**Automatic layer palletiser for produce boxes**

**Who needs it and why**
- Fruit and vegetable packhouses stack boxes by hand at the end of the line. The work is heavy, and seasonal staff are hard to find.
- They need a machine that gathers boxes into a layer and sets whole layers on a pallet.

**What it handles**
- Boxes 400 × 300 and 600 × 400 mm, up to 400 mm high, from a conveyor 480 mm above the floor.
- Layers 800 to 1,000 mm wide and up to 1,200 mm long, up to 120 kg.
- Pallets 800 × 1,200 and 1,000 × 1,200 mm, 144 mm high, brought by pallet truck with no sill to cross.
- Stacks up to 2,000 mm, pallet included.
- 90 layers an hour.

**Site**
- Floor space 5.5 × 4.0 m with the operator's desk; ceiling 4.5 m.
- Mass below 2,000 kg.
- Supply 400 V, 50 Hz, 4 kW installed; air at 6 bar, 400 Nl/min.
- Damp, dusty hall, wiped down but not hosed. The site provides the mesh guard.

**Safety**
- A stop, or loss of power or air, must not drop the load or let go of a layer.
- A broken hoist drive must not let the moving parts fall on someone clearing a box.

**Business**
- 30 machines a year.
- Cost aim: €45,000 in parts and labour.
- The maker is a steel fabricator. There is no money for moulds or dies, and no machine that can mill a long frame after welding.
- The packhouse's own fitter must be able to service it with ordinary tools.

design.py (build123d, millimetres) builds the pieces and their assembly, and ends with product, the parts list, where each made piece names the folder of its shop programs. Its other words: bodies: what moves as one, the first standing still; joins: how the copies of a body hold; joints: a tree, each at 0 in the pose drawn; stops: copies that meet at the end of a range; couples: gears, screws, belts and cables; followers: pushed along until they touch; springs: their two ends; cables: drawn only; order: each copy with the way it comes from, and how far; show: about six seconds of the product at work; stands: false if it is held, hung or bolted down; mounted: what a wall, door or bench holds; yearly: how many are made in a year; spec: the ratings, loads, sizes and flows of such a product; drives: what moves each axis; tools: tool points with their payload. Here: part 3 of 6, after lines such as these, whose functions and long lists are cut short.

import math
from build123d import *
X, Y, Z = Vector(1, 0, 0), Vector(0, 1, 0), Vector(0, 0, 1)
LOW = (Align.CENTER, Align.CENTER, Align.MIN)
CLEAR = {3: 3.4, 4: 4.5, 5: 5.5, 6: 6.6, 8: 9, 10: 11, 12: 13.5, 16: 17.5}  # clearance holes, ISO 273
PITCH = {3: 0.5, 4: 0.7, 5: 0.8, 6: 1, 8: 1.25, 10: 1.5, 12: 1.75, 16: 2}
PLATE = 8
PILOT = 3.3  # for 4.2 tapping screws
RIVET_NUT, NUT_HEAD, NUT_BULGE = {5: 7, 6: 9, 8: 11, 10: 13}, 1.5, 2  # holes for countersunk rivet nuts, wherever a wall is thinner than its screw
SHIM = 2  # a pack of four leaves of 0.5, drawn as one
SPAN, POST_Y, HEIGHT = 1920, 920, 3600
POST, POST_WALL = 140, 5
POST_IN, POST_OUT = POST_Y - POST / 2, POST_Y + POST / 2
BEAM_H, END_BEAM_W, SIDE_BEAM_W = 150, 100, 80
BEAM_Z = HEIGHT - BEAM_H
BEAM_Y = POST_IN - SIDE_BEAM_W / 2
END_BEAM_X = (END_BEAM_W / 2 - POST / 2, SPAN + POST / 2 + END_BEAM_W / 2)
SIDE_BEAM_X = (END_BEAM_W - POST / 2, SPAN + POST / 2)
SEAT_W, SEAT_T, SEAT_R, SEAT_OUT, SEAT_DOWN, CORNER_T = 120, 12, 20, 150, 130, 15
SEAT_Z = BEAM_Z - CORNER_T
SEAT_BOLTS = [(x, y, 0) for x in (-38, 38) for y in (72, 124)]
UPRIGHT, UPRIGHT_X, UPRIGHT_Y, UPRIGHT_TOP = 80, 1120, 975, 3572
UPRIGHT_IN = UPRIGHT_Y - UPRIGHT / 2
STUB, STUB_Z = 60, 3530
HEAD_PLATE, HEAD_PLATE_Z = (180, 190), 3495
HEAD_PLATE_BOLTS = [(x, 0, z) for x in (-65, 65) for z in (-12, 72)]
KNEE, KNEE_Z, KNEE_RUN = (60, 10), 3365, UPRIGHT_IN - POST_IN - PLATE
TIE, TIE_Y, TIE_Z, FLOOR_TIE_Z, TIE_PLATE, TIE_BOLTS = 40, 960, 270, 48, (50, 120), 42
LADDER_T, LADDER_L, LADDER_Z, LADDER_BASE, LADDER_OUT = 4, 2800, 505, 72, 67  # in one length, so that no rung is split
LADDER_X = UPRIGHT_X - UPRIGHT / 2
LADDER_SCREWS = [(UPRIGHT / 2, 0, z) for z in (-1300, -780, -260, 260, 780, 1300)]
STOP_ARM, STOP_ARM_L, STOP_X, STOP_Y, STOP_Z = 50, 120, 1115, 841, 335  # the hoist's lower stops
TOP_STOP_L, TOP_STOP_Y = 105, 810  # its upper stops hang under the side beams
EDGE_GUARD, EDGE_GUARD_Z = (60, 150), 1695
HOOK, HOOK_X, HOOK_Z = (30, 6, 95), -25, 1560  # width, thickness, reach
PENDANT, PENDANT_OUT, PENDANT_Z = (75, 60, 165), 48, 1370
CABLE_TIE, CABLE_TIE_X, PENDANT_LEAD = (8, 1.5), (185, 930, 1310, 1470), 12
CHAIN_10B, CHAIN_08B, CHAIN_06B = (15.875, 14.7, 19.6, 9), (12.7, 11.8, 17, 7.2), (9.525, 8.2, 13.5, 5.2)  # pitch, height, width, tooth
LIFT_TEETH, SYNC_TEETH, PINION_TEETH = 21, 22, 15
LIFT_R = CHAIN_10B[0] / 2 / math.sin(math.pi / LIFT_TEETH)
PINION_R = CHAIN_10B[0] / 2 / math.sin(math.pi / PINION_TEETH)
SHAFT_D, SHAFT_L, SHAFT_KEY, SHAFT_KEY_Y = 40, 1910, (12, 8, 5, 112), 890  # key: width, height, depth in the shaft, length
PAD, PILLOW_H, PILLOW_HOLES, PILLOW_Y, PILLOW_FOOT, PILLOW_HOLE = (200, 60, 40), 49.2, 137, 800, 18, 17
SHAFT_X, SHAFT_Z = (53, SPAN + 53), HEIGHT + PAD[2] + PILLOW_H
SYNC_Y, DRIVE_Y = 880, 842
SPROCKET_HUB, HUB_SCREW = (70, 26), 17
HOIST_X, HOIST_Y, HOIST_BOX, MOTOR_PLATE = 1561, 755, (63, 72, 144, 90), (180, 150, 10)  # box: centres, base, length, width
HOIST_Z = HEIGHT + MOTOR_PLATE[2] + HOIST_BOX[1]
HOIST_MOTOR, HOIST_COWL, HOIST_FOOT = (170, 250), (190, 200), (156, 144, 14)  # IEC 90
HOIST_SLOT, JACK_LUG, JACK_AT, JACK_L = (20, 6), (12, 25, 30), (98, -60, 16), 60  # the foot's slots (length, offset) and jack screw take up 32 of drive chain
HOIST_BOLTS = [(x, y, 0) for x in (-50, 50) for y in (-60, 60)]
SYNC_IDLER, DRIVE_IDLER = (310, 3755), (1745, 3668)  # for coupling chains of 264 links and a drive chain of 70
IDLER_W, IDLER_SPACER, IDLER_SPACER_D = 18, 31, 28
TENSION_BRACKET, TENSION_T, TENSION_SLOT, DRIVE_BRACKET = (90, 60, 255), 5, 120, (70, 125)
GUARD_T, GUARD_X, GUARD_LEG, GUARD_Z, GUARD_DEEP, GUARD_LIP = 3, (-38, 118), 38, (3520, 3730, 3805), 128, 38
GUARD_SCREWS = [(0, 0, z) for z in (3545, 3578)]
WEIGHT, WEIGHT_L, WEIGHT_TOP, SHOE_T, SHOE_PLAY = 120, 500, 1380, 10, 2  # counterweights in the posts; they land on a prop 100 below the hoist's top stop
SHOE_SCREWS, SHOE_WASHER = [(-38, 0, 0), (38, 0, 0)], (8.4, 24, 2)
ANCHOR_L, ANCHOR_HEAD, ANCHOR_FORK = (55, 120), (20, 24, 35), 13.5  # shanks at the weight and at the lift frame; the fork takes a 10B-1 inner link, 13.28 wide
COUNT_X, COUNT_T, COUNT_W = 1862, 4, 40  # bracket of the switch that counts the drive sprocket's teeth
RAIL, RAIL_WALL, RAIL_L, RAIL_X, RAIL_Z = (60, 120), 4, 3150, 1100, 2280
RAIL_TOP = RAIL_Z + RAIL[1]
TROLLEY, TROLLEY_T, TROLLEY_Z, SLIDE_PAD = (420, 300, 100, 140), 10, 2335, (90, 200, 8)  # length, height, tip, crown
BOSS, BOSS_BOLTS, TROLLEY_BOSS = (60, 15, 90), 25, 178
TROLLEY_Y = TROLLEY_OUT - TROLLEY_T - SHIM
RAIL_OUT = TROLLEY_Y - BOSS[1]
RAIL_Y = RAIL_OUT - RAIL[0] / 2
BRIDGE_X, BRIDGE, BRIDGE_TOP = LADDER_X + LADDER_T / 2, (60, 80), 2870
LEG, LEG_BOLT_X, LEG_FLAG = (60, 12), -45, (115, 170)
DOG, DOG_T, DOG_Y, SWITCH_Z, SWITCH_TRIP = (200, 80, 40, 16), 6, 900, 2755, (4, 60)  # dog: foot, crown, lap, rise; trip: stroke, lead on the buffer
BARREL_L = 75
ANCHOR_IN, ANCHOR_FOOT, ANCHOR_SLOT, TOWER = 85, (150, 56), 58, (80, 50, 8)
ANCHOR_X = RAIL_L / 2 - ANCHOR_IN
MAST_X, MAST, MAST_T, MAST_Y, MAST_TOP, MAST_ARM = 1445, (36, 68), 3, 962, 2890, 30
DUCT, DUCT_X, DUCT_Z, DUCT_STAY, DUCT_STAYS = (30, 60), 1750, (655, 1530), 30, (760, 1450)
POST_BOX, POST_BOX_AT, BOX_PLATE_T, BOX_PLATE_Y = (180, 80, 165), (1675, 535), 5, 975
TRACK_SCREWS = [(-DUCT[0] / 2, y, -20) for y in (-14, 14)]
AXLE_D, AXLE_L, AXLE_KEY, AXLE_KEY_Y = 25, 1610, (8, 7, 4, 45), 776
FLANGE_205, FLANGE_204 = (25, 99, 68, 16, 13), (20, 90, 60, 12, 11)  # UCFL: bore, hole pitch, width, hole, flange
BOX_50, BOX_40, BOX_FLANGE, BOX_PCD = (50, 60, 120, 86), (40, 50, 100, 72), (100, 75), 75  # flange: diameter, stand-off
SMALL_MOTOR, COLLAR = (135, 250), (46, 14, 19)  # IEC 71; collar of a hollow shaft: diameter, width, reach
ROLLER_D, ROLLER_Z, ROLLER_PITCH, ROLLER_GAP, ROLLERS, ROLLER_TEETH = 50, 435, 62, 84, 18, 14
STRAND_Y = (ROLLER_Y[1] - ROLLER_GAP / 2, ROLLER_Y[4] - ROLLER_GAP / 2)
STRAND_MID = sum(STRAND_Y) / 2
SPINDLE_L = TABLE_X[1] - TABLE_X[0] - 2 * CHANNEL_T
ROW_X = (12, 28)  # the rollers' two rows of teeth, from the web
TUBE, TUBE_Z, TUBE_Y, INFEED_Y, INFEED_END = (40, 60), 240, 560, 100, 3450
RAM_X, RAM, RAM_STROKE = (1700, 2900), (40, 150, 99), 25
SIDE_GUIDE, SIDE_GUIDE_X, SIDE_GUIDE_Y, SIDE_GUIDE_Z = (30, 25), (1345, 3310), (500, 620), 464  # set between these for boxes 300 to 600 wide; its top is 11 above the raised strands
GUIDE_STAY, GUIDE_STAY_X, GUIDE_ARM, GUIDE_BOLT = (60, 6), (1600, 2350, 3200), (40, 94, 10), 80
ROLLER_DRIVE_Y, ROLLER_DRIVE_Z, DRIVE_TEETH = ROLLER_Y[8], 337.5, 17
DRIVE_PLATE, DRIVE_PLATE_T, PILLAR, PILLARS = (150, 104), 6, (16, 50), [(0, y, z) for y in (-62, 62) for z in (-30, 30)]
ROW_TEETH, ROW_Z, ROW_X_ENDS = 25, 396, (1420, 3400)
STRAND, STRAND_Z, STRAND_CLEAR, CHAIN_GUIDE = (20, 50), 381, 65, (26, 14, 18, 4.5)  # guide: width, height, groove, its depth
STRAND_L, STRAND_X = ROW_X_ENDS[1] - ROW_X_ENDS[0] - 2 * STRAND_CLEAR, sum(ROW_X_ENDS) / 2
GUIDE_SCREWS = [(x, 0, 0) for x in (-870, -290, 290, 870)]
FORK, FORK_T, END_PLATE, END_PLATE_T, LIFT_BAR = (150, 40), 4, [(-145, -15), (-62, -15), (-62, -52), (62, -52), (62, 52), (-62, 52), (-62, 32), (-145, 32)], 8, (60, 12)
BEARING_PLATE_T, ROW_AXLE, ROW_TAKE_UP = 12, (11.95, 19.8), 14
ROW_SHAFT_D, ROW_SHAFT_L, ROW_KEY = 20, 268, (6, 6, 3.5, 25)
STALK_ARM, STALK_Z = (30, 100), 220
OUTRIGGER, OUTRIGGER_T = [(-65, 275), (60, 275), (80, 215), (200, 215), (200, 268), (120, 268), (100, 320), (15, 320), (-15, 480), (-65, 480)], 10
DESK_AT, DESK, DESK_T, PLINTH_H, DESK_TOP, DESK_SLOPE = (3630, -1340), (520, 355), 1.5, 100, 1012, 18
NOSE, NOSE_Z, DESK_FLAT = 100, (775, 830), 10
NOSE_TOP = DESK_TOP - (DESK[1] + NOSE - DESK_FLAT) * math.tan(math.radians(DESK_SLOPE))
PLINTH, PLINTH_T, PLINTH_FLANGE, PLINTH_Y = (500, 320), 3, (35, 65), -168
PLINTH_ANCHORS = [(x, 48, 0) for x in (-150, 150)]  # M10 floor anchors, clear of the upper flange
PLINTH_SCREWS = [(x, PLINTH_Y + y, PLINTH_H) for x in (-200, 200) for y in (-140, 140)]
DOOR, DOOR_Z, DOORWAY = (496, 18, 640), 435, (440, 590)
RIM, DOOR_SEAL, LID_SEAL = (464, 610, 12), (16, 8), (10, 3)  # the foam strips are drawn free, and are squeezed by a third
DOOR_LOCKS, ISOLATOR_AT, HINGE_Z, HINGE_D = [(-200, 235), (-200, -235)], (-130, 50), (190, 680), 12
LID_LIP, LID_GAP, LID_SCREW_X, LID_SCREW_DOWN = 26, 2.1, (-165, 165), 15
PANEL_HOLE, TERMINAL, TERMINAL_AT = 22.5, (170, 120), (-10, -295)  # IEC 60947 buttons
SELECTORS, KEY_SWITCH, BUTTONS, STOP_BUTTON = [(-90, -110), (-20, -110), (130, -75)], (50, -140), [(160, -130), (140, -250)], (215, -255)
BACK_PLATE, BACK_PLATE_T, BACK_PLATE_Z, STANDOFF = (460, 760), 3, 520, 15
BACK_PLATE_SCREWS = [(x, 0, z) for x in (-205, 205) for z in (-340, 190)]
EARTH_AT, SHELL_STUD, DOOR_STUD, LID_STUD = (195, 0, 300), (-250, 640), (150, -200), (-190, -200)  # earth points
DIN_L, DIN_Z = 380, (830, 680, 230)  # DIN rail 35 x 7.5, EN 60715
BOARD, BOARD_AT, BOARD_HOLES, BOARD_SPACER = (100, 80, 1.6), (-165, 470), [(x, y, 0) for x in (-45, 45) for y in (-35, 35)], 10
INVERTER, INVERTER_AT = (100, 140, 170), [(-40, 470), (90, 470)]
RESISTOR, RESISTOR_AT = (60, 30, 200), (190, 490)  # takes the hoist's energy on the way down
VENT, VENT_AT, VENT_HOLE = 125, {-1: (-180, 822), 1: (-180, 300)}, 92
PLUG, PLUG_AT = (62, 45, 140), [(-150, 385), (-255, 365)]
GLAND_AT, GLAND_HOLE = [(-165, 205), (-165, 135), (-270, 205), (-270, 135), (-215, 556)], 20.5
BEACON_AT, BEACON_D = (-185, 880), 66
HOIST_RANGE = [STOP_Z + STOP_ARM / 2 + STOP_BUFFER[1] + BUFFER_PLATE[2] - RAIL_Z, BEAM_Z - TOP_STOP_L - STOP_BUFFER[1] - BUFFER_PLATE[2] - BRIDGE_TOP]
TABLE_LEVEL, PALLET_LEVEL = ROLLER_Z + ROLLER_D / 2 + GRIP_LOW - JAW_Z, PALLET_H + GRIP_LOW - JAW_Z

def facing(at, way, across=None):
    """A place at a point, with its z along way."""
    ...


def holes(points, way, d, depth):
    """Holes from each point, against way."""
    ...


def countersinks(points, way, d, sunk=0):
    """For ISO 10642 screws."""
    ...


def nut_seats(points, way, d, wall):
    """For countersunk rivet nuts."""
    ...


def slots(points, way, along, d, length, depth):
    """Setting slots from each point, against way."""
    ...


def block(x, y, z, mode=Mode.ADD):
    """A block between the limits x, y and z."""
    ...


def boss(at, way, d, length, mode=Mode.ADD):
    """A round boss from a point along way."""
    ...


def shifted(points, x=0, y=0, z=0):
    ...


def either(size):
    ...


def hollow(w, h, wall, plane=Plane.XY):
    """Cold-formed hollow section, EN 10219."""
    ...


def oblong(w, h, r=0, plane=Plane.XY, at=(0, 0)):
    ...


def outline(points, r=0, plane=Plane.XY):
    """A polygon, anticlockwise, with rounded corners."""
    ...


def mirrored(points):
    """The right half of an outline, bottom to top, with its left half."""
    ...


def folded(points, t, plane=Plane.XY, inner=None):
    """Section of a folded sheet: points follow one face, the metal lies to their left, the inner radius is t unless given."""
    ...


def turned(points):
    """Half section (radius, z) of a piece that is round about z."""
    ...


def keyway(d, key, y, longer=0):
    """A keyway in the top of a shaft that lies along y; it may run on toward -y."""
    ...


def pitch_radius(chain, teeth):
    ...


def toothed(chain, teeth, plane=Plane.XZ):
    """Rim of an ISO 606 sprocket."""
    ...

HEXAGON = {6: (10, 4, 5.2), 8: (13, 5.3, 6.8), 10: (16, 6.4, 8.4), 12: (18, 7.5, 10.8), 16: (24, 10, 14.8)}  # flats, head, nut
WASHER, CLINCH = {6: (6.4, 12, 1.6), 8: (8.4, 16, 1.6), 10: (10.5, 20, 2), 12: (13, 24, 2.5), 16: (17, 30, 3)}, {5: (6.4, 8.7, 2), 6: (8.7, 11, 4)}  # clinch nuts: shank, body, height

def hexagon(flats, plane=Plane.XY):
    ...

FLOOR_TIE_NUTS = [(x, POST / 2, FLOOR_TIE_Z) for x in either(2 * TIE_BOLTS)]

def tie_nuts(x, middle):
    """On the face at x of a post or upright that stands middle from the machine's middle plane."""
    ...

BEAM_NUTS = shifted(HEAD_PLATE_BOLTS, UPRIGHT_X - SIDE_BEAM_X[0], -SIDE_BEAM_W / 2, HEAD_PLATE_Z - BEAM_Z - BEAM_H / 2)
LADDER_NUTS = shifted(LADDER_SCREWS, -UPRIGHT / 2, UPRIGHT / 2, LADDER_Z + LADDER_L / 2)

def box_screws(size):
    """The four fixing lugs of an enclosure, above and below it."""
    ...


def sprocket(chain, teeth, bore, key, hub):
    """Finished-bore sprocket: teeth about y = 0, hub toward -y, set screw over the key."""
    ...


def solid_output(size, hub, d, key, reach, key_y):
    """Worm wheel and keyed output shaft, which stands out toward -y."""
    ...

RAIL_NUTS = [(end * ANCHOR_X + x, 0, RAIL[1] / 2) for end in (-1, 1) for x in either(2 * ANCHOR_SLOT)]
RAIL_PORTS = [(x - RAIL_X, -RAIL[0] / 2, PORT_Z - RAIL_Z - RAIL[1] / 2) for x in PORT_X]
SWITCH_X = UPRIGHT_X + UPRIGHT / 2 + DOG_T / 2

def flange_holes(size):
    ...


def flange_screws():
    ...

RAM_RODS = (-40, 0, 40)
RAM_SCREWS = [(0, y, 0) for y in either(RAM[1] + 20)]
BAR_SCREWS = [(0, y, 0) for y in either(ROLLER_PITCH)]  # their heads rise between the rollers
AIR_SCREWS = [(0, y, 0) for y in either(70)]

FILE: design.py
def make_side_guide():
    with BuildPart() as part:
        extrude(hollow(*SIDE_GUIDE, 2, Plane.YZ), SIDE_GUIDE_X[1] - SIDE_GUIDE_X[0])
    return part.part


STAY_Y = TUBE_Y + TUBE[0] / 2


def make_guide_stay():
    """Rises from the far tube and turns outward; the side guide is set along its slot."""
    (wide, t), (narrow, broad) = GUIDE_STAY, (y + SIDE_GUIDE[0] + GUIDE_BOLT - STAY_Y for y in SIDE_GUIDE_Y)
    with BuildPart() as part:
        extrude(folded([(broad + 14, SIDE_GUIDE_Z), (0, SIDE_GUIDE_Z), (0, TUBE_Z - TUBE[1] / 2 + 5)], t, Plane.YZ), wide / 2, both=True)
        slots([(0, (narrow + broad) / 2, SIDE_GUIDE_Z)], Z, Y, CLEAR[8], broad - narrow, t)
    return part.part


def make_guide_arm():
    wide, length, t = GUIDE_ARM
    with BuildPart() as part:
        extrude(oblong(wide, length, at=(0, length / 2)), t)
        holes([(0, GUIDE_BOLT, 0)], -Z, CLEAR[8], t)
    return part.part


def make_roller_spindle():
    """Along z, tapped M8 at both ends, with the inner races."""
    with BuildPart() as part:
        boss((0, 0, 0), Z, 14, SPINDLE_L)
        for z in (18, SPINDLE_L - 26):
            boss((0, 0, z), Z, 22, 8)
        holes([(0, 0, 0)], -Z, 8, 18)
        holes([(0, 0, SPINDLE_L)], Z, 8, 18)
    return part.part


def make_table_roller():
    r, start, end = ROLLER_D / 2, ROW_X[1] + 13, SPINDLE_L - 6
    with BuildPart() as part:
        revolve(turned([(7.1, 4), (14, 4), (14, start), (r - 1, start), (r, start + 1), (r, end - 1), (r - 1, end), (7.1, end), (7.1, SPINDLE_L - 17.95), (11.05, SPINDLE_L - 17.95),
                        (11.05, SPINDLE_L - 30), (r - 1.5, SPINDLE_L - 30), (r - 1.5, start + 10), (11.05, start + 10), (11.05, 17.95), (7.1, 17.95)]), Axis.Z)
        for z in ROW_X:
            extrude(toothed(CHAIN_06B, ROLLER_TEETH, Plane.XY.offset(z)), CHAIN_06B[3] / 2, both=True)
        boss((0, 0, 0), Z, 14.2, start, Mode.SUBTRACT)
        boss((0, 0, 17.95), Z, 22.1, start, Mode.SUBTRACT)
    return part.part


def make_drive_pillar():
    d, length = PILLAR
    with BuildPart() as part:
        boss((0, 0, 0), Z, d, length)
        chamfer(part.edges().filter_by(GeomType.CIRCLE), 0.5)
        holes([(0, 0, 0)], -Z, 8, length)
    return part.part


def make_drive_plate():
    with BuildPart() as part:
        extrude(oblong(*DRIVE_PLATE, 8, Plane.YZ), DRIVE_PLATE_T)
        holes(PILLARS, -X, CLEAR[8], DRIVE_PLATE_T)
        holes([(0, x, z) for x, _, z in flange_screws()], -X, CLEAR[6], DRIVE_PLATE_T)
        holes([(0, 0, 0)], -X, ROW_SHAFT_D + 10, DRIVE_PLATE_T)
    return part.part


DRIVE_REACH = BOX_FLANGE[1] + DRIVE_PLATE_T + PILLAR[1] - ROW_X[1]


def make_roller_drive_output():
    return solid_output(BOX_40, 35, ROW_SHAFT_D, ROW_KEY, DRIVE_REACH + 4, DRIVE_REACH - 9)


def make_roller_pinion():
    return sprocket(CHAIN_06B, DRIVE_TEETH, ROW_SHAFT_D, ROW_KEY, (38, 21))


def make_strand_beam():
    with BuildPart() as part:
        extrude(hollow(*STRAND, 3, Plane.YZ), STRAND_L / 2, both=True)
        nut_seats(shifted(GUIDE_SCREWS, z=STRAND[1] / 2), Z, 5, 3)
    return part.part


def guide_section():
    wide, high, groove, deep = CHAIN_GUIDE
    return mirrored([(wide / 2, 0), (wide / 2, high), (groove / 2, high), (groove / 2, high - deep)])


def make_chain_guide():
    with BuildPart() as part:
        extrude(outline(guide_section(), plane=Plane.YZ), STRAND_L / 2, both=True)
        countersinks(shifted(GUIDE_SCREWS, z=CHAIN_GUIDE[1] - CHAIN_GUIDE[3]), Z, 5)
    return part.part


def make_strand_fork():
    length, high = FORK
    with BuildPart() as part:
        extrude(oblong(length, high, 8, Plane.XZ, (length / 2 - high / 2, 6)), FORK_T / 2, both=True)
        slots([(0, FORK_T / 2, 0)], Y, X, CLEAR[6], ROW_TAKE_UP, FORK_T)
    return part.part


def make_row_axle():
    """A little shorter than the idler's inner ring, so that its screws draw the fork onto the ring."""
    d, length = ROW_AXLE
    with BuildPart() as part:
        boss((0, 0, 0), Z, d, length)
        chamfer(part.edges().filter_by(GeomType.CIRCLE), 0.5)
        holes([(0, 0, 0)], -Z, 6, length)
    return part.part


def make_strand_end_plate():
    with BuildPart() as part:
        extrude(outline(END_PLATE, 5, Plane.XZ), END_PLATE_T / 2, both=True)
        holes([(0, END_PLATE_T / 2, 0)], Y, ROW_SHAFT_D + 10, END_PLATE_T)
        holes(shifted(flange_screws(), y=END_PLATE_T / 2), Y, CLEAR[6], END_PLATE_T)
    return part.part


def make_strand_bearing_plate():
    with BuildPart() as part:
        extrude(outline(END_PLATE, 5, Plane.XZ), BEARING_PLATE_T / 2, both=True)
        holes([(0, BEARING_PLATE_T / 2, 0)], Y, ROW_SHAFT_D + 10, BEARING_PLATE_T)
        holes(shifted(flange_holes(FLANGE_204), y=BEARING_PLATE_T / 2), Y, 10, BEARING_PLATE_T)
    return part.part


def make_lift_bar():
    wide, t = LIFT_BAR
    with BuildPart() as part:
        extrude(oblong(wide, STRAND_Y[0] - STRAND_Y[1] + STRAND[0]), t)
        holes(BAR_SCREWS, -Z, CLEAR[8], t)
    return part.part


ROW_BOX_Y = STRAND_Y[0] - STRAND[0] / 2 - END_PLATE_T - BOX_FLANGE[1]
ROW_KEY_Y = (STRAND_Y[0] + 10, ROW_BOX_Y - BOX_40[3] / 2 - COLLAR[2] + ROW_KEY[3] / 2, STRAND_Y[1] - 10)


def make_row_shaft():
    with BuildPart() as part:
        boss((0, -ROW_SHAFT_L / 2, 0), Y, ROW_SHAFT_D, ROW_SHAFT_L)
        for y in ROW_KEY_Y:
            keyway(ROW_SHAFT_D, ROW_KEY, y - STRAND_MID)
    return part.part


def make_row_sprocket():
    return sprocket(CHAIN_08B, ROW_TEETH, ROW_SHAFT_D, ROW_KEY, (44, 25))


def make_ram():
    """Guided compact cylinder, drawn in."""
    wide, length, high = RAM
    with BuildPart() as part:
        extrude(oblong(wide, length + 40, 4), 10)
        extrude(oblong(wide + 20, length, 6, Plane.XY.offset(0)), high - 14)
        holes(RAM_SCREWS, -Z, CLEAR[6], 10)
        boss((0, 0, 15), Z, 50, RAM_STROKE + 14, Mode.SUBTRACT)
        for y in RAM_RODS:
            boss((0, y, 15), Z, 16.1, high, Mode.SUBTRACT)
    return part.part


def make_ram_plate():
    wide, length, high = RAM
    with BuildPart() as part:
        extrude(oblong(wide + 20, length, 6, Plane.XY.offset(high - 13)), 13)
        boss((0, 0, 15), Z, 49.9, 14)
        for y in RAM_RODS:
            boss((0, y, 16), Z, 16, high - 20)
        holes(shifted(BAR_SCREWS, z=high), Z, 8, 12)
    return part.part


def make_outrigger():
    with BuildPart() as part:
        extrude(outline(OUTRIGGER, 5, Plane.YZ), OUTRIGGER_T)
    return part.part


def make_stalk_arm():
    side, length = STALK_ARM
    with BuildPart() as part:
        extrude(oblong(side, side, plane=Plane.XZ), -length)
    return part.part


def make_air_set():
    """Shut-off, filter, regulator and pressure switch on one bracket; G1/2 inlet."""
    with BuildPart() as part:
        block((0, 4), either(90), either(24))
        block((4, 54), either(52), (-22, 30))
        boss((29, 0, -22), -Z, 42, 85)
        boss((29, 0, 30), Z, 34, 42)
        boss((54, 0, 4), X, 40, 16)
        holes(AIR_SCREWS, -X, CLEAR[5], 4)
    return part.part


def make_dump_valve():
    """Vents all the machine's air when either of its two coils drops; the lifter's valve sits on its front."""
    with BuildPart() as part:
        block((0, 4), either(90), either(24))
        block((4, 54), either(52), (-25, 25))
        for y in either(26):
            block((14, 44), (y - 11, y + 11), (25, 60))
        boss((29, 0, -25), -Z, 32, 70)  # silencer
        block((54, 76), either(40), (-20, 20))
        holes(AIR_SCREWS, -X, CLEAR[5], 4)
    return part.part


# ---------------------------------------------------------------- operator's desk: origin on the floor, under the middle of its back

def wall_screws(at, pitch):
    return [(at[0] + y, at[1] + z) for y in either(pitch[0]) for z in either(pitch[1])]


def on_wall(side, spots):
    return [(side * DESK[0] / 2, y, z) for y, z in spots]


VENT_SCREWS, PLUG_SCREWS = (VENT - 16, VENT - 16), (PLUG[0] - 14, PLUG[2] - 14)
BEACON_SCREWS = [(BEACON_AT[0] + y, BEACON_AT[1]) for y in either(50)]
FRONT_Y, NOSE_Y = -DESK[1], -DESK[1] - NOSE
LID_FRAME = Pos(0, -DESK_FLAT, DESK_TOP + LID_GAP) * Rot(DESK_SLOPE, 0, 0)
LID_SCREWS = [(x, y, z - LID_SCREW_DOWN) for y, z in ((0, DESK_TOP), (NOSE_Y, NOSE_TOP)) for x in LID_SCREW_X]


def make_desk_shell():
    half = DESK[0] / 2
    side = [(0, PLINTH_H), (0, DESK_TOP), (-DESK_FLAT, DESK_TOP), (NOSE_Y, NOSE_TOP), (NOSE_Y, NOSE_Z[1]), (FRONT_Y, NOSE_Z[0]), (FRONT_Y, PLINTH_H)]
    with BuildPart() as part:
        extrude(folded([(half, NOSE_Y), (half, 0), (-half, 0), (-half, NOSE_Y)], DESK_T, Plane.XY.offset(PLINTH_H)), DESK_TOP - PLINTH_H)
        extrude(outline(side, plane=Plane.YZ), half, both=True, mode=Mode.INTERSECT)
        for way in (-1, 1):
            with BuildSketch(Plane.YZ.offset(way * half)):
                with Locations(VENT_AT[way]):
                    Rectangle(VENT_HOLE, VENT_HOLE)
                if way < 0:
                    with Locations(*PLUG_AT):
                        Rectangle(PLUG[0] - 28, PLUG[2] - 40)
            extrude(amount=-way * DESK_T, mode=Mode.SUBTRACT)
            holes(on_wall(way, wall_screws(VENT_AT[way], VENT_SCREWS)), X * way, PILOT, DESK_T)
        holes(on_wall(-1, [spot for at in PLUG_AT for spot in wall_screws(at, PLUG_SCREWS)]), -X, PILOT, DESK_T)
        holes(on_wall(-1, GLAND_AT), -X, GLAND_HOLE, DESK_T)
        holes(on_wall(1, BEACON_SCREWS), X, PILOT, DESK_T)
        holes(on_wall(1, [BEACON_AT]), X, 12.5, DESK_T)
        holes(on_wall(1, [SHELL_STUD]), X, 6, DESK_T)
        holes(LID_SCREWS[:2], Y, CLINCH[5][0], DESK_T)
    return part.part


def make_desk_front():
    with BuildPart() as part:
        extrude(folded([(NOSE_Y, NOSE_TOP), (NOSE_Y, NOSE_Z[1]), (FRONT_Y, NOSE_Z[0]), (FRONT_Y, PLINTH_H)], DESK_T, Plane.YZ), DESK[0] / 2 - DESK_T, both=True)
        extrude(oblong(*DOORWAY, 10, Plane.XZ.offset(DESK[1]), (0, DOOR_Z)), -DESK_T, mode=Mode.SUBTRACT)
        holes(LID_SCREWS[2:], -Y, CLINCH[5][0], DESK_T)
    return part.part


def make_door_rim():
    """Two of these frame the doorway, and press into the door's seal."""
    wide, high, deep = RIM
    with BuildPart() as part:
        extrude(folded([(DESK_T - wide / 2, -high / 2), (wide / 2, -high / 2), (wide / 2, high / 2)], DESK_T, Plane.XZ), deep)
    return part.part


def make_door_seal():
    (wide, t), middle = DOOR_SEAL, [size - DESK_T for size in RIM[:2]]
    with BuildPart() as part:
        extrude(oblong(*[size + wide for size in middle], 10, Plane.XZ), -t)
        extrude(oblong(*[size - wide for size in middle], 2, Plane.XZ), -t, mode=Mode.SUBTRACT)
    return part.part


def make_lid_seal():
    wide, t = LID_SEAL
    with BuildPart() as part:
        block(either(wide), (0, (NOSE_Y + DESK_FLAT + 4) / math.cos(math.radians(DESK_SLOPE))), (-t, 0))
    return part.part


def make_desk_floor():
    with BuildPart() as part:
        extrude(oblong(DESK[0] - 2 * DESK_T, DESK[1] - 2 * DESK_T, 2, Plane.XY.offset(PLINTH_H), (0, -DESK[1] / 2)), DESK_T)
        holes(PLINTH_SCREWS, -Z, CLEAR[6], DESK_T)
    return part.part


def plinth_channel(length):
    """Along x, flanges toward +y."""
    extrude(folded([(PLINTH_FLANGE[0], PLINTH_H), (0, PLINTH_H), (0, 0), (PLINTH_FLANGE[1], 0)], PLINTH_T, Plane.YZ), length / 2, both=True)


def make_plinth_front():
    with BuildPart() as part:
        plinth_channel(PLINTH[0] - 2 * PLINTH_T)
        holes([(x, y - PLINTH_Y + PLINTH[1] / 2, z) for x, y, z in PLINTH_SCREWS if y < PLINTH_Y], Z, CLINCH[6][0], PLINTH_T)
        holes(PLINTH_ANCHORS, -Z, CLEAR[10], PLINTH_T)
    return part.part


def make_plinth_side():
    with BuildPart() as part:
        extrude(oblong(PLINTH[1], PLINTH_H, 3, Plane.YZ, (0, PLINTH_H / 2)), PLINTH_T / 2, both=True)
    return part.part


TERMINAL_SCREWS = wall_screws(TERMINAL_AT, (TERMINAL[0] - 14, TERMINAL[1] - 14))


def make_desk_lid():
    """Its lips hang over the back and the nose."""
    ridge = DESK_TOP + LID_GAP + DESK_FLAT * math.tan(math.radians(DESK_SLOPE))
    with BuildPart() as part:
        section = [(NOSE_Y, NOSE_TOP - LID_LIP), (NOSE_Y, NOSE_TOP + LID_GAP), (0, ridge), (0, DESK_TOP - LID_LIP)]
        extrude(folded(section, DESK_T, Plane.YZ), DESK[0] / 2 + 2, both=True)
        with BuildSketch(Plane(LID_FRAME)):
            with Locations(*SELECTORS, KEY_SWITCH, *BUTTONS, STOP_BUTTON):
                Circle(PANEL_HOLE / 2)
            with Locations(TERMINAL_AT):
                Rectangle(TERMINAL[0] - 30, TERMINAL[1] - 30)
            with Locations(*TERMINAL_SCREWS):
                Circle(CLEAR[4] / 2)
            with Locations(LID_STUD):
                Circle(3)
        extrude(amount=5, mode=Mode.SUBTRACT)
        holes(LID_SCREWS[:2], -Y, CLEAR[5], DESK_T)
        holes(LID_SCREWS[2:], Y, CLEAR[5], DESK_T)
    return part.part


def make_desk_door():
    """A tray with its lips toward +y; its face is y = 0."""
    wide, deep, high = DOOR
    with BuildPart() as part:
        for size, other, plane in ((wide, high, Plane.XY), (high, wide, Plane((0, 0, 0), Z, -X))):
            extrude(folded([(-size / 2, deep), (-size / 2, 0), (size / 2, 0), (size / 2, deep)], DESK_T, plane), other / 2 - 2 * DESK_T, both=True)
        holes([(x, 0, z) for x, z in (*DOOR_LOCKS, ISOLATOR_AT)], -Y, PANEL_HOLE, DESK_T)
        holes([(DOOR_STUD[0], 0, DOOR_STUD[1])], -Y, 6, DESK_T)
    return part.part


def make_hinge_half(pin):
    """Weld-on hinge: the lower half has the pin and a rib toward +y, the upper a rib toward -x."""
    r = HINGE_D / 2
    with BuildPart() as part:
        boss((0, 0, 0), -Z if pin else Z, HINGE_D, 30)
        if pin:
            block(either(4), (0, r + 1), (-30, 0))
        else:
            block((-r - 1, 0), either(4), (0, 30))
        boss((0, 0, 0), Z, 6 if pin else 6.1, 20 if pin else 21, Mode.ADD if pin else Mode.SUBTRACT)
    return part.part


def make_lock_housing():
    with BuildPart() as part:
        boss((0, 0, 0), Z, 30, 5)
        boss((0, 0, 0), -Z, 22, 16)
        boss((0, 0, 5), -Z, 10.1, 21, Mode.SUBTRACT)
    return part.part


CAM_Z = DOOR[1] + 1 + DESK_T + 0.05


def make_lock_knob():
    with BuildPart() as part:
        boss((0, 0, 5.05), -Z, 10, 5.05 + CAM_Z)
        boss((0, 0, 5.05), Z, 20, 3)
        block(either(6), either(34), (8, 20))
        boss((0, 0, -16.05), -Z, 16, CAM_Z - 16.05)
        holes([(0, 0, -CAM_Z)], -Z, 6, 12)
    return part.part


def make_lock_cam():
    """Its two lips ramp at 20 degrees, and draw the door into its seal."""
    with BuildPart() as part:
        extrude(oblong(45, 18, 4, at=(-13.5, 0)), 3)
        extrude(outline(mirrored([(9, 0), (17, 3), (17, 6), (9, 3)]), plane=Plane.YZ.offset(-36)), 20)
        holes([(0, 0, 0)], -Z, CLEAR[6], 3)
    return part.part


def make_wing_screw():
    with BuildPart() as part:
        boss((0, 0, 0), Z, 22, 4)
        block(either(10), either(30), (4, 16))
        boss((0, 0, 0), -Z, 5, 8)
    return part.part


def make_panel_button(head, high, back=45):
    """22 mm device: head above z = 0, threaded barrel and contact block below."""
    with BuildPart() as part:
        boss((0, 0, 0), Z, 29, 8)
        boss((0, 0, 8), Z, min(head, 20), high - 16)
        boss((0, 0, high - 8), Z, head, 8)
        fillet(part.edges().sort_by(Axis.Z)[-1], 3)
        boss((0, 0, 0), -Z, 22, 16)
        block(either(14), either(14), (-back, -16))
    return part.part


def make_selector(d=29, high=26):
    with BuildPart() as part:
        boss((0, 0, 0), Z, d, 10)
        block(either(d / 4), either(d - 2), (10, high))
        boss((0, 0, 0), -Z, 22, 16)
        block(either(14), either(14), (-45, -16))
    return part.part


def make_key_switch():
    with BuildPart() as part:
        add(make_selector(29, 12))
        extrude(oblong(20, 20, 6, Plane.YZ, (0, 21)), 1.2, both=True)
    return part.part


def make_terminal():
    wide, high = TERMINAL
    with BuildPart() as part:
        extrude(oblong(wide, high, 6), 9)
        block(either(wide - 32), either(high - 32), (-35, 0))
        block(either(wide - 50), (-10, high / 2 - 14), (8, 9), Mode.SUBTRACT)
        with Locations((0, -34, 9)), GridLocations(24, 0, 6, 1):
            Box(17, 14, 1, align=LOW)
        holes([(x - TERMINAL_AT[0], y - TERMINAL_AT[1], 0) for x, y in TERMINAL_SCREWS], -Z, 4, 7.5)
    return part.part


def make_vent():
    """Filter grille, z out of the wall."""
    with BuildPart() as part:
        extrude(oblong(VENT, VENT, 4), 6)
        block(either(VENT_HOLE - 1), either(VENT_HOLE - 1), (-14, 0))
        with Locations((0, 0, -14)), GridLocations(0, 11, 1, 8):
            Box(VENT_HOLE - 10, 5, 20, align=LOW, mode=Mode.SUBTRACT)
        holes([(*spot, 0) for spot in wall_screws((0, 0), VENT_SCREWS)], -Z, CLEAR[4], 6)
    return part.part


def make_filter_fan():
    """The same grille, with an axial fan behind it."""
    with BuildPart() as part:
        add(make_vent())
        block(either(VENT_HOLE - 1), either(VENT_HOLE - 1), (-39, -14))
        boss((0, 0, -14), -Z, VENT_HOLE - 6, 25, Mode.SUBTRACT)
        boss((0, 0, -16), -Z, 36, 23)
        block(either(VENT_HOLE - 2), either(4), (-39, -36))
        block(either(4), either(VENT_HOLE - 2), (-39, -36))
    return part.part


def make_plug():
    """Rectangular connector with its hood and levers, z out of the wall, the cable leaving toward -y."""
    wide, deep, high = PLUG
    with BuildPart() as part:
        extrude(oblong(wide, high, 4), 4)
        extrude(oblong(wide - 24, high - 30, 6), deep + 15)
        block(either(wide - 30), either(high - 42), (-12, 0))
        for y in either(high - 44):
            block(either(wide - 18), (y - 5, y + 5), (12, deep - 8))
        boss((0, 15 - high / 2, deep - 6), -Y, 32, 30)
        holes([(*spot, 0) for spot in wall_screws((0, 0), PLUG_SCREWS)], -Z, CLEAR[4], 4)
    return part.part


def make_gland():
    with BuildPart() as part:
        extrude(hexagon(26), 6)
        boss((0, 0, -10), Z, 20, 16)
        boss((0, 0, 6), Z, 25, 22)
        fillet(part.edges().sort_by(Axis.Z)[-1], 4)
        boss((0, 0, -10), Z, 15, 38, Mode.SUBTRACT)
    return part.part


BEACON_OUT, BEACON_TIER, BEACON_Z = 40, 52, 1078


def make_beacon_base():
    """Wall bracket, pole and base of the signal tower; the wall is x = 0."""
    with BuildPart() as part:
        block((0, 4), either(72), (BEACON_AT[1] - 18, BEACON_AT[1] + 18))
        block((4, BEACON_OUT + 13), either(26), (BEACON_AT[1] - 13, BEACON_AT[1] + 13))
        boss((BEACON_OUT, 0, BEACON_AT[1]), Z, 24, BEACON_Z - BEACON_AT[1])
        boss((BEACON_OUT, 0, BEACON_Z), -Z, BEACON_D, 45)
        holes([(0, y - BEACON_AT[0], z) for y, z in BEACON_SCREWS], -X, CLEAR[4], 4)
    return part.part


def make_beacon_tier(high=BEACON_TIER):
    with BuildPart() as part:
        boss((0, 0, 0), Z, BEACON_D, high)
        chamfer(part.edges().filter_by(GeomType.CIRCLE), 3)
    return part.part


def make_standoff():
    with BuildPart() as part:
        boss((0, 0, 0), Z, 20, STANDOFF)
        holes([(0, 0, 0)], -Z, 6, STANDOFF)
    return part.part


DIN_SCREWS = [(x, 0, 0) for x in either(DIN_L - 20)]
INVERTER_SCREWS = [(x, 0, z) for x, z in ((-35, -INVERTER[2] / 2 - 8), (35, INVERTER[2] / 2 + 8))]
RESISTOR_SCREWS = [(0, 0, z) for z in either(RESISTOR[2] + 16)]
BACK_PLATE_NUTS = shifted([*[p for z in DIN_Z for p in shifted(DIN_SCREWS, z=z)], *[p for x, z in INVERTER_AT for p in shifted(INVERTER_SCREWS, x, 0, z)],
                           *shifted(RESISTOR_SCREWS, RESISTOR_AT[0], 0, RESISTOR_AT[1]), EARTH_AT], y=-BACK_PLATE_T)


def make_back_plate():
    with BuildPart() as part:
        extrude(oblong(*BACK_PLATE, 5, Plane.XZ, (0, BACK_PLATE_Z)), BACK_PLATE_T)
        holes(shifted(BACK_PLATE_SCREWS, z=BACK_PLATE_Z), Y, CLEAR[6], BACK_PLATE_T)
        nut_seats(BACK_PLATE_NUTS, -Y, 5, BACK_PLATE_T)
        holes([(BOARD_AT[0] + x, 0, BOARD_AT[1] + z) for x, z, _ in BOARD_HOLES], Y, 3, BACK_PLATE_T)
    return part.part


def make_valve_board():
    """Drives the four solenoids from the PLC's outputs; its 24 V come through the safety relay."""
    with BuildPart() as part:
        extrude(oblong(*BOARD[:2]), BOARD[2])
        holes(BOARD_HOLES, -Z, 3.2, BOARD[2])
    return part.part


def make_board_spacer():
    with BuildPart() as part:
        extrude(hexagon(5.5), BOARD_SPACER)
        boss((0, 0, 0), -Z, 3, 6)
        holes([(0, 0, BOARD_SPACER)], Z, 3, 7)
    return part.part

def make_din_rail():
    section = [(-7.5, -17.5), (-6.5, -17.5), (-6.5, -13.5), (0, -13.5), (0, 13.5), (-6.5, 13.5), (-6.5, 17.5), (-7.5, 17.5), (-7.5, 12.5), (-1, 12.5), (-1, -12.5), (-7.5, -12.5)]
    with BuildPart() as part:
        extrude(outline(section, plane=Plane.YZ), DIN_L / 2, both=True)
        holes(DIN_SCREWS, Y, CLEAR[5], 1)
    return part.part


def make_din_device(wide, high, deep):
    """A stepped housing with terminals above and below, and the two claws that snap behind the rail."""
    with BuildPart() as part:
        block(either(wide), (-7.5, -0.7 * deep), either(high))
        block(either(wide), (-7.5, -deep), either(0.55 * high))
        for side in (-1, 1):
            block(either(wide), (-7.5, -4.5), (side * 17.5, side * 19))
            block(either(wide), (-6.5, -4.5), (side * 17, side * 17.5))
            holes([(x, -0.7 * deep, side * 0.39 * high) for x in range(6 - int(wide) // 2, int(wide) // 2 - 3, 11)], -Y, 5, 6)
    return part.part


def make_brake_resistor():
    wide, deep, high = RESISTOR
    with BuildPart() as part:
        block(either(wide), (-deep, 0), either(high))
        block(either(wide - 20), (-4, 0), either(high + 32))
        with Locations((0, -deep, 0)), GridLocations(8, 0, 7, 1):
            Box(4, 8, high, mode=Mode.SUBTRACT)
        holes(RESISTOR_SCREWS, Y, CLEAR[5], 4)
    return part.part


def make_inverter():
    wide, deep, high = INVERTER
    with BuildPart() as part:
        block(either(wide), (-deep, 0), either(high))
        block(either(wide), (-4, 0), either(high + 32))
        block(either(wide - 30), (-deep - 4, -deep), (10, high / 2 - 15))
        with Locations((0, -24, 0)), GridLocations(10, 0, 8, 1):
            Box(5, 36, high, mode=Mode.SUBTRACT)
        holes(INVERTER_SCREWS, Y, CLEAR[5], 4)
    return part.part


# ---------------------------------------------------------------- where each piece stands, what it is made of and what carries it

# Every screw that has no lock nut goes in with medium threadlocker
PIECES, PLACES, BODY = {}, {}, {}
S235, STAINLESS, SHEET, C45, ACETAL, CAST_ALU = "mild steel S235", "stainless steel 304", "steel DC01", "steel C45", "acetal (POM)", "aluminium A380"
S355 = "structural steel S355"
GREY, PALE, BLUE, ZINC, BRIGHT = "#9b9892 paint", "#d5d8d6 paint", "#1d3f9c paint", "zinc steel", "stainless steel"
SHAFT_BLUE, CAST_GREY, DARK, BLACK, LIGHT = "#2f3f78 paint", "#66727c paint", "blackened steel", "black plastic", "#c3c6c9 plastic"


def enter(name, entry, places, body):
    PIECES[name], PLACES[name] = entry, places
    for k in range(len(places)):
        BODY[f"{name}-{k + 1}"] = body if isinstance(body, str) else body[k * len(body) // len(places)]


def made(name, material, finish, places, body="frame", **more):
    enter(name, {"folder": name.lower().replace(" ", "_"), "material": material, "finish": finish, **more}, places, body)


def bought(name, what, material, finish, places, body="frame", **more):
    enter(name, {"bought": what, "material": material, "finish": finish, **more}, places, body)


def standard(name, what, places, body="frame"):
    enter(name, {"bought": what}, places, body)


def thread(d, points, way, length, male=False, pitch=None):
    """Threads from each point, against way."""
    return [{"male": male, "d": d, "pitch": pitch or PITCH[d], "from": Vector(p), "to": Vector(p) - way * length} for p in points]


def sides(xs, y=0, z=0):
    """Places on the near side, then the same on the far side, turned half round."""
    return [Pos(x, -y, z) for x in xs] + [Pos(x, y, z) * Rot(0, 0, 180) for x in xs]


def at(frames, *places):
    """The places in each frame; a piece's name stands for its copies."""
    return [frame * place for frame in (PLACES[frames] if isinstance(frames, str) else frames) for place in places]


def into(frames, points, way, lift=0):
    """Screws or nuts on those points of each frame, with their heads toward way."""
    return at(frames, *[facing(Vector(p) + way * lift, way) for p in points])


def rivet_nuts(name, d, wall, places, body="frame", material=S235, finish=ZINC):
    bought(name, f"knurled countersunk rivet nut M{d}, grip {wall}", material, finish, places, body, set=True, threads=thread(d, [(0, 0, -wall - NUT_BULGE)], Z, d))


def each(word, count):
    return [f"{word} {k + 1}" for k in range(count)]


def hub_thread(hub, bore, y=-HUB_SCREW):
    return thread(6, [(0, y, hub / 2)], Z, (hub - bore) / 2 - 4)


def set_screws(frames, y, tip, length):
    return into(frames, [(0, y, tip + length)], Z)


FLIP, O = Rot(180, 0, 0), [(0, 0, 0)]
POSTS = (0, SPAN)

# Fixed frame
near_a, near_b, far_a, far_b = sides(POSTS, POST_Y)
CORNERS, UPRIGHTS = [near_a, far_b, near_b, far_a], sides([UPRIGHT_X], UPRIGHT_Y)
made("Right post", S235, GREY, CORNERS[:2])
made("Left post", S235, GREY, CORNERS[2:])
made("Upright", S235, GREY, UPRIGHTS)
rivet_nuts("Post nut", 8, POST_WALL, [place for corner, hand in zip(CORNERS, (1, 1, -1, -1))
                                      for place in into([corner], FLOOR_TIE_NUTS, Y) + into([corner], tie_nuts(hand * POST / 2, POST_Y), X * hand)])
rivet_nuts("Upright nut", 8, 4, at(UPRIGHTS, *[facing(p, X * side) for side in (-1, 1) for p in tie_nuts(side * UPRIGHT / 2, UPRIGHT_Y)], *[facing(p, Y) for p in LADDER_NUTS]))
made("Foot plate", S235, GREY, CORNERS + UPRIGHTS)
made("Frame seat", S235, GREY, at(CORNERS, Pos(0, POST / 2, SEAT_Z)))
made("Corner plate", S235, GREY, PLACES["Frame seat"])
standard("Seat bolt", "ISO4017 M12x25", into("Frame seat", SEAT_BOLTS, -Z, SEAT_T))
made("End beam", S235, GREY, [Pos(x, 0, BEAM_Z + BEAM_H / 2) for x in END_BEAM_X])
made("Beam cap", S235, GREY, at("End beam", *sides([0], POST_IN - 4)))
made("Side beam", S235, GREY, [Pos(SIDE_BEAM_X[0], side * BEAM_Y, BEAM_Z + BEAM_H / 2) * turn for side, turn in ((-1, Rot()), (1, FLIP))])
rivet_nuts("Side beam nut", 10, 5, into("Side beam", BEAM_NUTS, -Y))
made("Upright cap", S235, GREY, at(UPRIGHTS, Pos(0, 0, UPRIGHT_TOP)))
made("Upright stub", S235, GREY, sides([UPRIGHT_X], POST_IN + PLATE, STUB_Z))
made("Head plate", S235, GREY, sides([UPRIGHT_X], POST_IN, HEAD_PLATE_Z))
made("Knee", S235, GREY, at(sides([UPRIGHT_X], UPRIGHT_IN - KNEE_RUN / 2, KNEE_Z + KNEE_RUN / 2), Rot(45, 0, 0)))
standard("Head plate bolt", "ISO4017 M10x25", into("Head plate", HEAD_PLATE_BOLTS, -Y, PLATE))
TIE_ENDS = [(POST / 2, X), (UPRIGHT_X - UPRIGHT / 2, -X), (UPRIGHT_X + UPRIGHT / 2, X), (SPAN - POST / 2, -X)]
made("Long tie", S235, GREY, [Pos(TIE_ENDS[0][0] + PLATE, y, TIE_Z) for y in (-TIE_Y, TIE_Y)])
made("Short tie", S235, GREY, [Pos(TIE_ENDS[2][0] + PLATE, y, TIE_Z) for y in (-TIE_Y, TIE_Y)])
made("Floor tie", S235, GREY, [Pos(SPAN, PLATE - POST_IN, FLOOR_TIE_Z) * Rot(0, 0, 90)])
made("Tie plate", S235, GREY, [facing((x, y, TIE_Z), way, Y) for ends in (TIE_ENDS[:2], TIE_ENDS[2:]) for y in (-TIE_Y, TIE_Y) for x, way in ends]
     + at([near_b, far_b, near_a, far_a], facing((0, POST / 2, FLOOR_TIE_Z), Y, Z)))
standard("Tie bolt", "ISO4017 M8x25", into("Tie plate", [(0, -TIE_BOLTS, 0), (0, TIE_BOLTS, 0)], Z, PLATE))
made("Ladder", S355, ZINC, [Pos(LADDER_X, side * UPRIGHT_IN, LADDER_Z + LADDER_L / 2) * turn for side, turn in ((-1, Rot()), (1, FLIP))])
standard("Ladder screw", "ISO7380 M8x20", into("Ladder", LADDER_SCREWS, Y, LADDER_T))
made("Stop arm", S235, GREY, sides([STOP_X], UPRIGHT_IN, STOP_Z))
made("Top stop", S235, GREY, sides([BRIDGE_X], TOP_STOP_Y, BEAM_Z - TOP_STOP_L))
STUD_M8 = thread(8, O, Z, 12, True)
bought("Hoist buffer", "rubber buffer 50 x 45, M10 stud, 50 J", "rubber", "black rubber", at("Stop arm", Pos(0, UPRIGHT_IN - STOP_Y, STOP_ARM / 2)) + at("Top stop", FLIP),
       threads=thread(10, O, Z, 15, True))
bought("Cable tie", "cable tie 8 x 300", "PA6", BLACK, [Pos(x, -TIE_Y, TIE_Z) for x in CABLE_TIE_X])
made("Edge guard", S235, GREY, [Pos(-POST / 2, -POST_OUT, EDGE_GUARD_Z)])
made("Cable hook", S235, GREY, [Pos(HOOK_X, -POST_OUT, HOOK_Z)])
TRIP = SWITCH_TRIP[1] - DOG[1] / 2
made("Trip dog", S235, GREY, [Pos(SWITCH_X - DOG_T / 2, -UPRIGHT_IN, SWITCH_Z + z) for z in (HOIST_RANGE[0] + TRIP, HOIST_RANGE[1] - TRIP)]
     + [Pos(SWITCH_X - DOG_T / 2, UPRIGHT_IN, SWITCH_Z + TABLE_LEVEL - DOG[1] / 2) * FLIP])
STATION = "pendant station 24 V, stop button, start button, selector"
bought("Pendant", STATION, "ABS", "#eceeee plastic", [Pos(HOOK_X, -POST_OUT - PENDANT_OUT, PENDANT_Z)])
for name, finish, z in (("Pendant stop", "#c8281e plastic", -52), ("Pendant start", "#1d8a55 plastic", 0), ("Pendant selector", BLACK, 52)):
    bought(name, STATION, "ABS", finish, into("Pendant", [(PENDANT[0] / 2, -PENDANT[1] / 2, z)], X))
made("Cable duct", S235, GREY, [Pos(DUCT_X, -MAST_Y, DUCT_Z[0])])
bought("Duct bush", "cable bush for tube 60 x 30 x 2", "rubber EPDM", "black rubber", PLACES["Cable duct"])
made("Duct stay", S235, GREY, [Pos(DUCT_X + DUCT[0] / 2, -MAST_Y, z) for z in DUCT_STAYS])
bought("Cable chain", "cable chain 60 x 28, R150, 49 links of 45", "PA6-GF30", BLACK, [Pos(DUCT_X, -MAST_Y, DUCT_Z[1])])
standard("Cable chain screw", "TAPPING 4.2x9.5", into("Cable chain", TRACK_SCREWS, -X, 4))
made("Post box plate", S235, GREY, [Pos(POST_BOX_AT[0], -BOX_PLATE_Y, POST_BOX_AT[1])])
bought("Post box", "junction box IP65 with terminals and glands", "PC", LIGHT, at("Post box plate", Pos(0, -BOX_PLATE_T, 0)))
standard("Post box screw", "ISO4762 M5x10", into("Post box", box_screws(POST_BOX), -Y, 4))

# Hoist
SHAFTS = ["pallet shaft", "table shaft"]
made("Bearing pad", S235, GREY, [Pos(x, y, HEIGHT) * Rot(0, 0, 180 * (y > 0)) for x in SHAFT_X for y in (-PILLOW_Y, 0, PILLOW_Y)])
bought("Pillow block", "pillow block UCP208", "cast iron", CAST_GREY, at("Bearing pad", Pos(0, 0, PAD[2] + PILLOW_H)))
bought("Pillow block ring", "pillow block UCP208", "bearing steel 100Cr6", DARK, at("Pillow block", Rot(0, 90, 0)), SHAFTS, threads=thread(6, [(0, 24, 27)], Z, 7))
standard("Pillow set screw", "ISO4026 M6x8", set_screws("Pillow block ring", 24, SHAFT_D / 2, 8), SHAFTS)
standard("Pillow washer", "ISO7089 M12", into("Pillow block", [(x, 0, PILLOW_FOOT - PILLOW_H) for x in either(PILLOW_HOLES)], Z))
standard("Pillow bolt", "ISO4017 M12x45", into("Pillow washer", O, Z, WASHER[12][2]))
bought("Hoist shaft", "keyed shaft 40 h9, keyway DIN 6885 12 x 5 all along, cut to 1910", C45, SHAFT_BLUE, [Pos(x, 0, SHAFT_Z) for x in SHAFT_X], SHAFTS)
bought("Hoist key", "parallel key DIN 6885 A 12 x 8", C45, "steel", at("Hoist shaft", *sides([0], SHAFT_KEY_Y, SHAFT_D / 2 - SHAFT_KEY[2])), SHAFTS)
for name, places, body in (("Lift sprocket", at("Hoist shaft", *sides([0], POST_Y)), SHAFTS), ("Coupling sprocket", at("Hoist shaft", *sides([0], SYNC_Y)), SHAFTS),
                           ("Drive sprocket", [Pos(SHAFT_X[1], -DRIVE_Y, SHAFT_Z)], SHAFTS[1])):
    bought(name, f"sprocket 10B-1, {SYNC_TEETH if name == 'Coupling sprocket' else LIFT_TEETH} teeth, bore 40", C45, DARK, places, body, threads=hub_thread(SPROCKET_HUB[0], SHAFT_D))
    standard(name + " screw", "ISO4026 M6x12", set_screws(name, -HUB_SCREW, SHAFT_D / 2 - SHAFT_KEY[2] + SHAFT_KEY[1], 12), body)
made("Motor plate", S235, GREY, [Pos(HOIST_X, -HOIST_Y, HEIGHT)])
HOIST_UNIT, hoist_unit = "worm geared motor 400 V 1.5 kW, 20:1, with spring brake and slotted foot", [Pos(HOIST_X, -HOIST_Y, HOIST_Z)]
bought("Hoist gearbox", HOIST_UNIT, CAST_ALU, BLUE, hoist_unit, grams=5500)
bought("Hoist motor", HOIST_UNIT, CAST_ALU, "#85888a paint", hoist_unit, grams=15000)
bought("Hoist brake", HOIST_UNIT, CAST_ALU, "#1a43b4 paint", hoist_unit, grams=7000)
bought("Hoist output", HOIST_UNIT, C45, "steel", hoist_unit, "hoist pinion")
standard("Hoist washer", "ISO7089 M8", into("Motor plate", HOIST_BOLTS, Z, MOTOR_PLATE[2] + HOIST_FOOT[2]))
standard("Hoist bolt", "ISO4017 M8x25", into("Hoist washer", O, Z, WASHER[8][2]))
made("Jack lug", S235, GREY, at("Motor plate", Pos(*JACK_AT[:2], 0)))
standard("Jack screw", f"ISO4017 M8x{JACK_L}", into("Motor plate", [(HOIST_FOOT[0] / 2, *JACK_AT[1:])], X, JACK_L))
standard("Jack nut", "ISO4032 M8", into("Jack lug", [(JACK_LUG[0], 0, JACK_AT[2])], X))
AXLE_KEY_TOP = AXLE_D / 2 - AXLE_KEY[2] + AXLE_KEY[1]
bought("Hoist pinion", "sprocket 10B-1, 15 teeth, bore 25", C45, "#1c5596 paint", [Pos(HOIST_X, -DRIVE_Y, HOIST_Z)], "hoist pinion", threads=hub_thread(52, AXLE_D))
standard("Hoist pinion screw", "ISO4026 M6x10", set_screws("Hoist pinion", -HUB_SCREW, AXLE_KEY_TOP, 10), "hoist pinion")
IDLER_OUT = IDLER_W / 2 + IDLER_SPACER
made("Tension bracket", S235, GREY, [Pos(SYNC_IDLER[0], side * (SYNC_Y - IDLER_OUT), HEIGHT + TENSION_BRACKET[2] / 2) * turn for side, turn in ((-1, Rot()), (1, FLIP))])
made("Drive idler bracket", S235, GREY, [Pos(DRIVE_IDLER[0], IDLER_OUT - DRIVE_Y, HEIGHT + DRIVE_BRACKET[1] / 2)])
idlers = into(sides([SYNC_IDLER[0]], SYNC_Y, SYNC_IDLER[1]) + [Pos(DRIVE_IDLER[0], -DRIVE_Y, DRIVE_IDLER[1])], O, -Y)
bought("Idler", "idler sprocket 10B-1, 15 teeth, on ball bearing", C45, "#1c5596 paint", idlers, each("idler", 3))
bought("Idler ring", "idler sprocket 10B-1, 15 teeth, on ball bearing", "bearing steel 100Cr6", "steel", idlers)
made("Idler spacer", S235, ZINC, at(idlers, Pos(0, 0, -IDLER_OUT)))
standard("Idler bolt", "ISO4017 M16x80", into(idlers, O, Z, IDLER_W / 2))
standard("Idler washer", "ISO7089 M16", into(idlers, O, -Z, IDLER_OUT + TENSION_T))
standard("Idler nut", "ISO7040 M16", into(idlers, O, -Z, IDLER_OUT + TENSION_T + 3))
COUPLING_WHEELS = [*[(x, SHAFT_Z, pitch_radius(CHAIN_10B, SYNC_TEETH)) for x in SHAFT_X], (*SYNC_IDLER, -PINION_R)]
DRIVE_WHEELS = [(HOIST_X, HOIST_Z, PINION_R), (*DRIVE_IDLER, PINION_R), (SHAFT_X[1], SHAFT_Z, LIFT_R)]
bought("Coupling chain", "roller chain 10B-1, 264 links, closed by a connecting link", C45, DARK, [Pos(0, y, 0) for y in (-SYNC_Y, SYNC_Y)])
bought("Drive chain", "roller chain 10B-1, 70 links, closed by a connecting link", C45, DARK, [Pos(0, -DRIVE_Y, 0)])
made("Count bracket", S235, GREY, [Pos(COUNT_X, -DRIVE_Y, HEIGHT)], threads=thread(12, [(0, 0, SHAFT_Z - HEIGHT)], X, COUNT_T, pitch=1))
bought("Count switch", "proximity switch M12, flush, range 4 mm, 24 V PNP", "brass C360", "nickel", [facing((SHAFT_X[1] - LIFT_R - 7, -DRIVE_Y, SHAFT_Z), -X)], grams=35, threads=thread(12, O, -Z, BARREL_L, True, 1))
bought("Count switch nut", "lock nut M12 x 1", "brass C360", "nickel", [facing((COUNT_X - COUNT_T, -DRIVE_Y, SHAFT_Z), -X)], threads=thread(12, O, -Z, 4, pitch=1))
made("Near guard", S235, GREY, [Pos(x, -POST_OUT, 0) for x in POSTS])
made("Far guard", S235, GREY, [Pos(x, POST_OUT, 0) for x in POSTS])
standard("Guard screw", "ISO4762 M5x8", into(CORNERS, GUARD_SCREWS, -Y, POST / 2 + GUARD_T))
WEIGHTS = each("weight", 4)
made("Counterweight", S235, "dark grey paint", at(sides(POSTS, POST_Y), Pos(0, 0, WEIGHT_TOP)), WEIGHTS, threads=thread(16, O, Z, 50))
made("Weight shoe", ACETAL, "white plastic", at("Counterweight", Location(), Pos(0, 0, -WEIGHT_L) * FLIP), WEIGHTS)
bought("Shoe washer", "large washer ISO 7093, 8.4 x 24 x 2", S235, ZINC, into("Weight shoe", SHOE_SCREWS, Z, SHOE_T), WEIGHTS)
standard("Shoe screw", "ISO4762 M8x25", into("Shoe washer", O, Z, SHOE_WASHER[2]), WEIGHTS)
NUT_16, ANCHORS = HEXAGON[16][2], each("anchor", 4)
standard("Weight nut", "ISO4032 M16", PLACES["Counterweight"], WEIGHTS)
bought("Weight anchor", "chain anchor bolt M16 x 55 for 10B-1", C45, ZINC, at("Counterweight", Pos(0, 0, NUT_16)), WEIGHTS, threads=thread(16, O, Z, ANCHOR_L[0], True))

# Lift frame
made("Rail", STAINLESS, BRIGHT, sides([RAIL_X], RAIL_Y, RAIL_Z + RAIL[1] / 2), "lift")
rivet_nuts("Rail nut", 8, RAIL_WALL, into("Rail", RAIL_NUTS, Z), "lift", STAINLESS, BRIGHT)
bought("Grommet", "rubber grommet for hole 20, bore 14", "rubber EPDM", "black rubber", into("Rail", RAIL_PORTS, -Y), "lift")
rail_ends = [Pos(RAIL_X + end * ANCHOR_X, y, RAIL_TOP) * Rot(0, 0, 180 * (end > 0)) for y in (-RAIL_Y, RAIL_Y) for end in (-1, 1)]
made("Rail cap", STAINLESS, BRIGHT, at(rail_ends, Pos(-ANCHOR_IN, 0, -RAIL[1]) * Rot(0, 0, 180)), "lift")
BOSS_X = [x + side * TROLLEY_BOSS for x in POSTS for side in (-1, 1)] + [BRIDGE_X + LEG_BOLT_X]
NEAR_BOSSES, FAR_BOSSES = [*BOSS_X, MAST_X], BOSS_X
made("Rail boss", STAINLESS, BRIGHT, [sides([x], RAIL_OUT, TROLLEY_Z)[k] for k, xs in enumerate((NEAR_BOSSES, FAR_BOSSES)) for x in xs], "lift")
made("Trolley plate", S235, "#77766f paint", sides(POSTS, TROLLEY_Y + SHIM, TROLLEY_Z), "lift")
made("Trolley shim", STAINLESS, BRIGHT, at("Trolley plate", *[Pos(x, SHIM, 0) for x in either(2 * TROLLEY_BOSS)]), "lift")
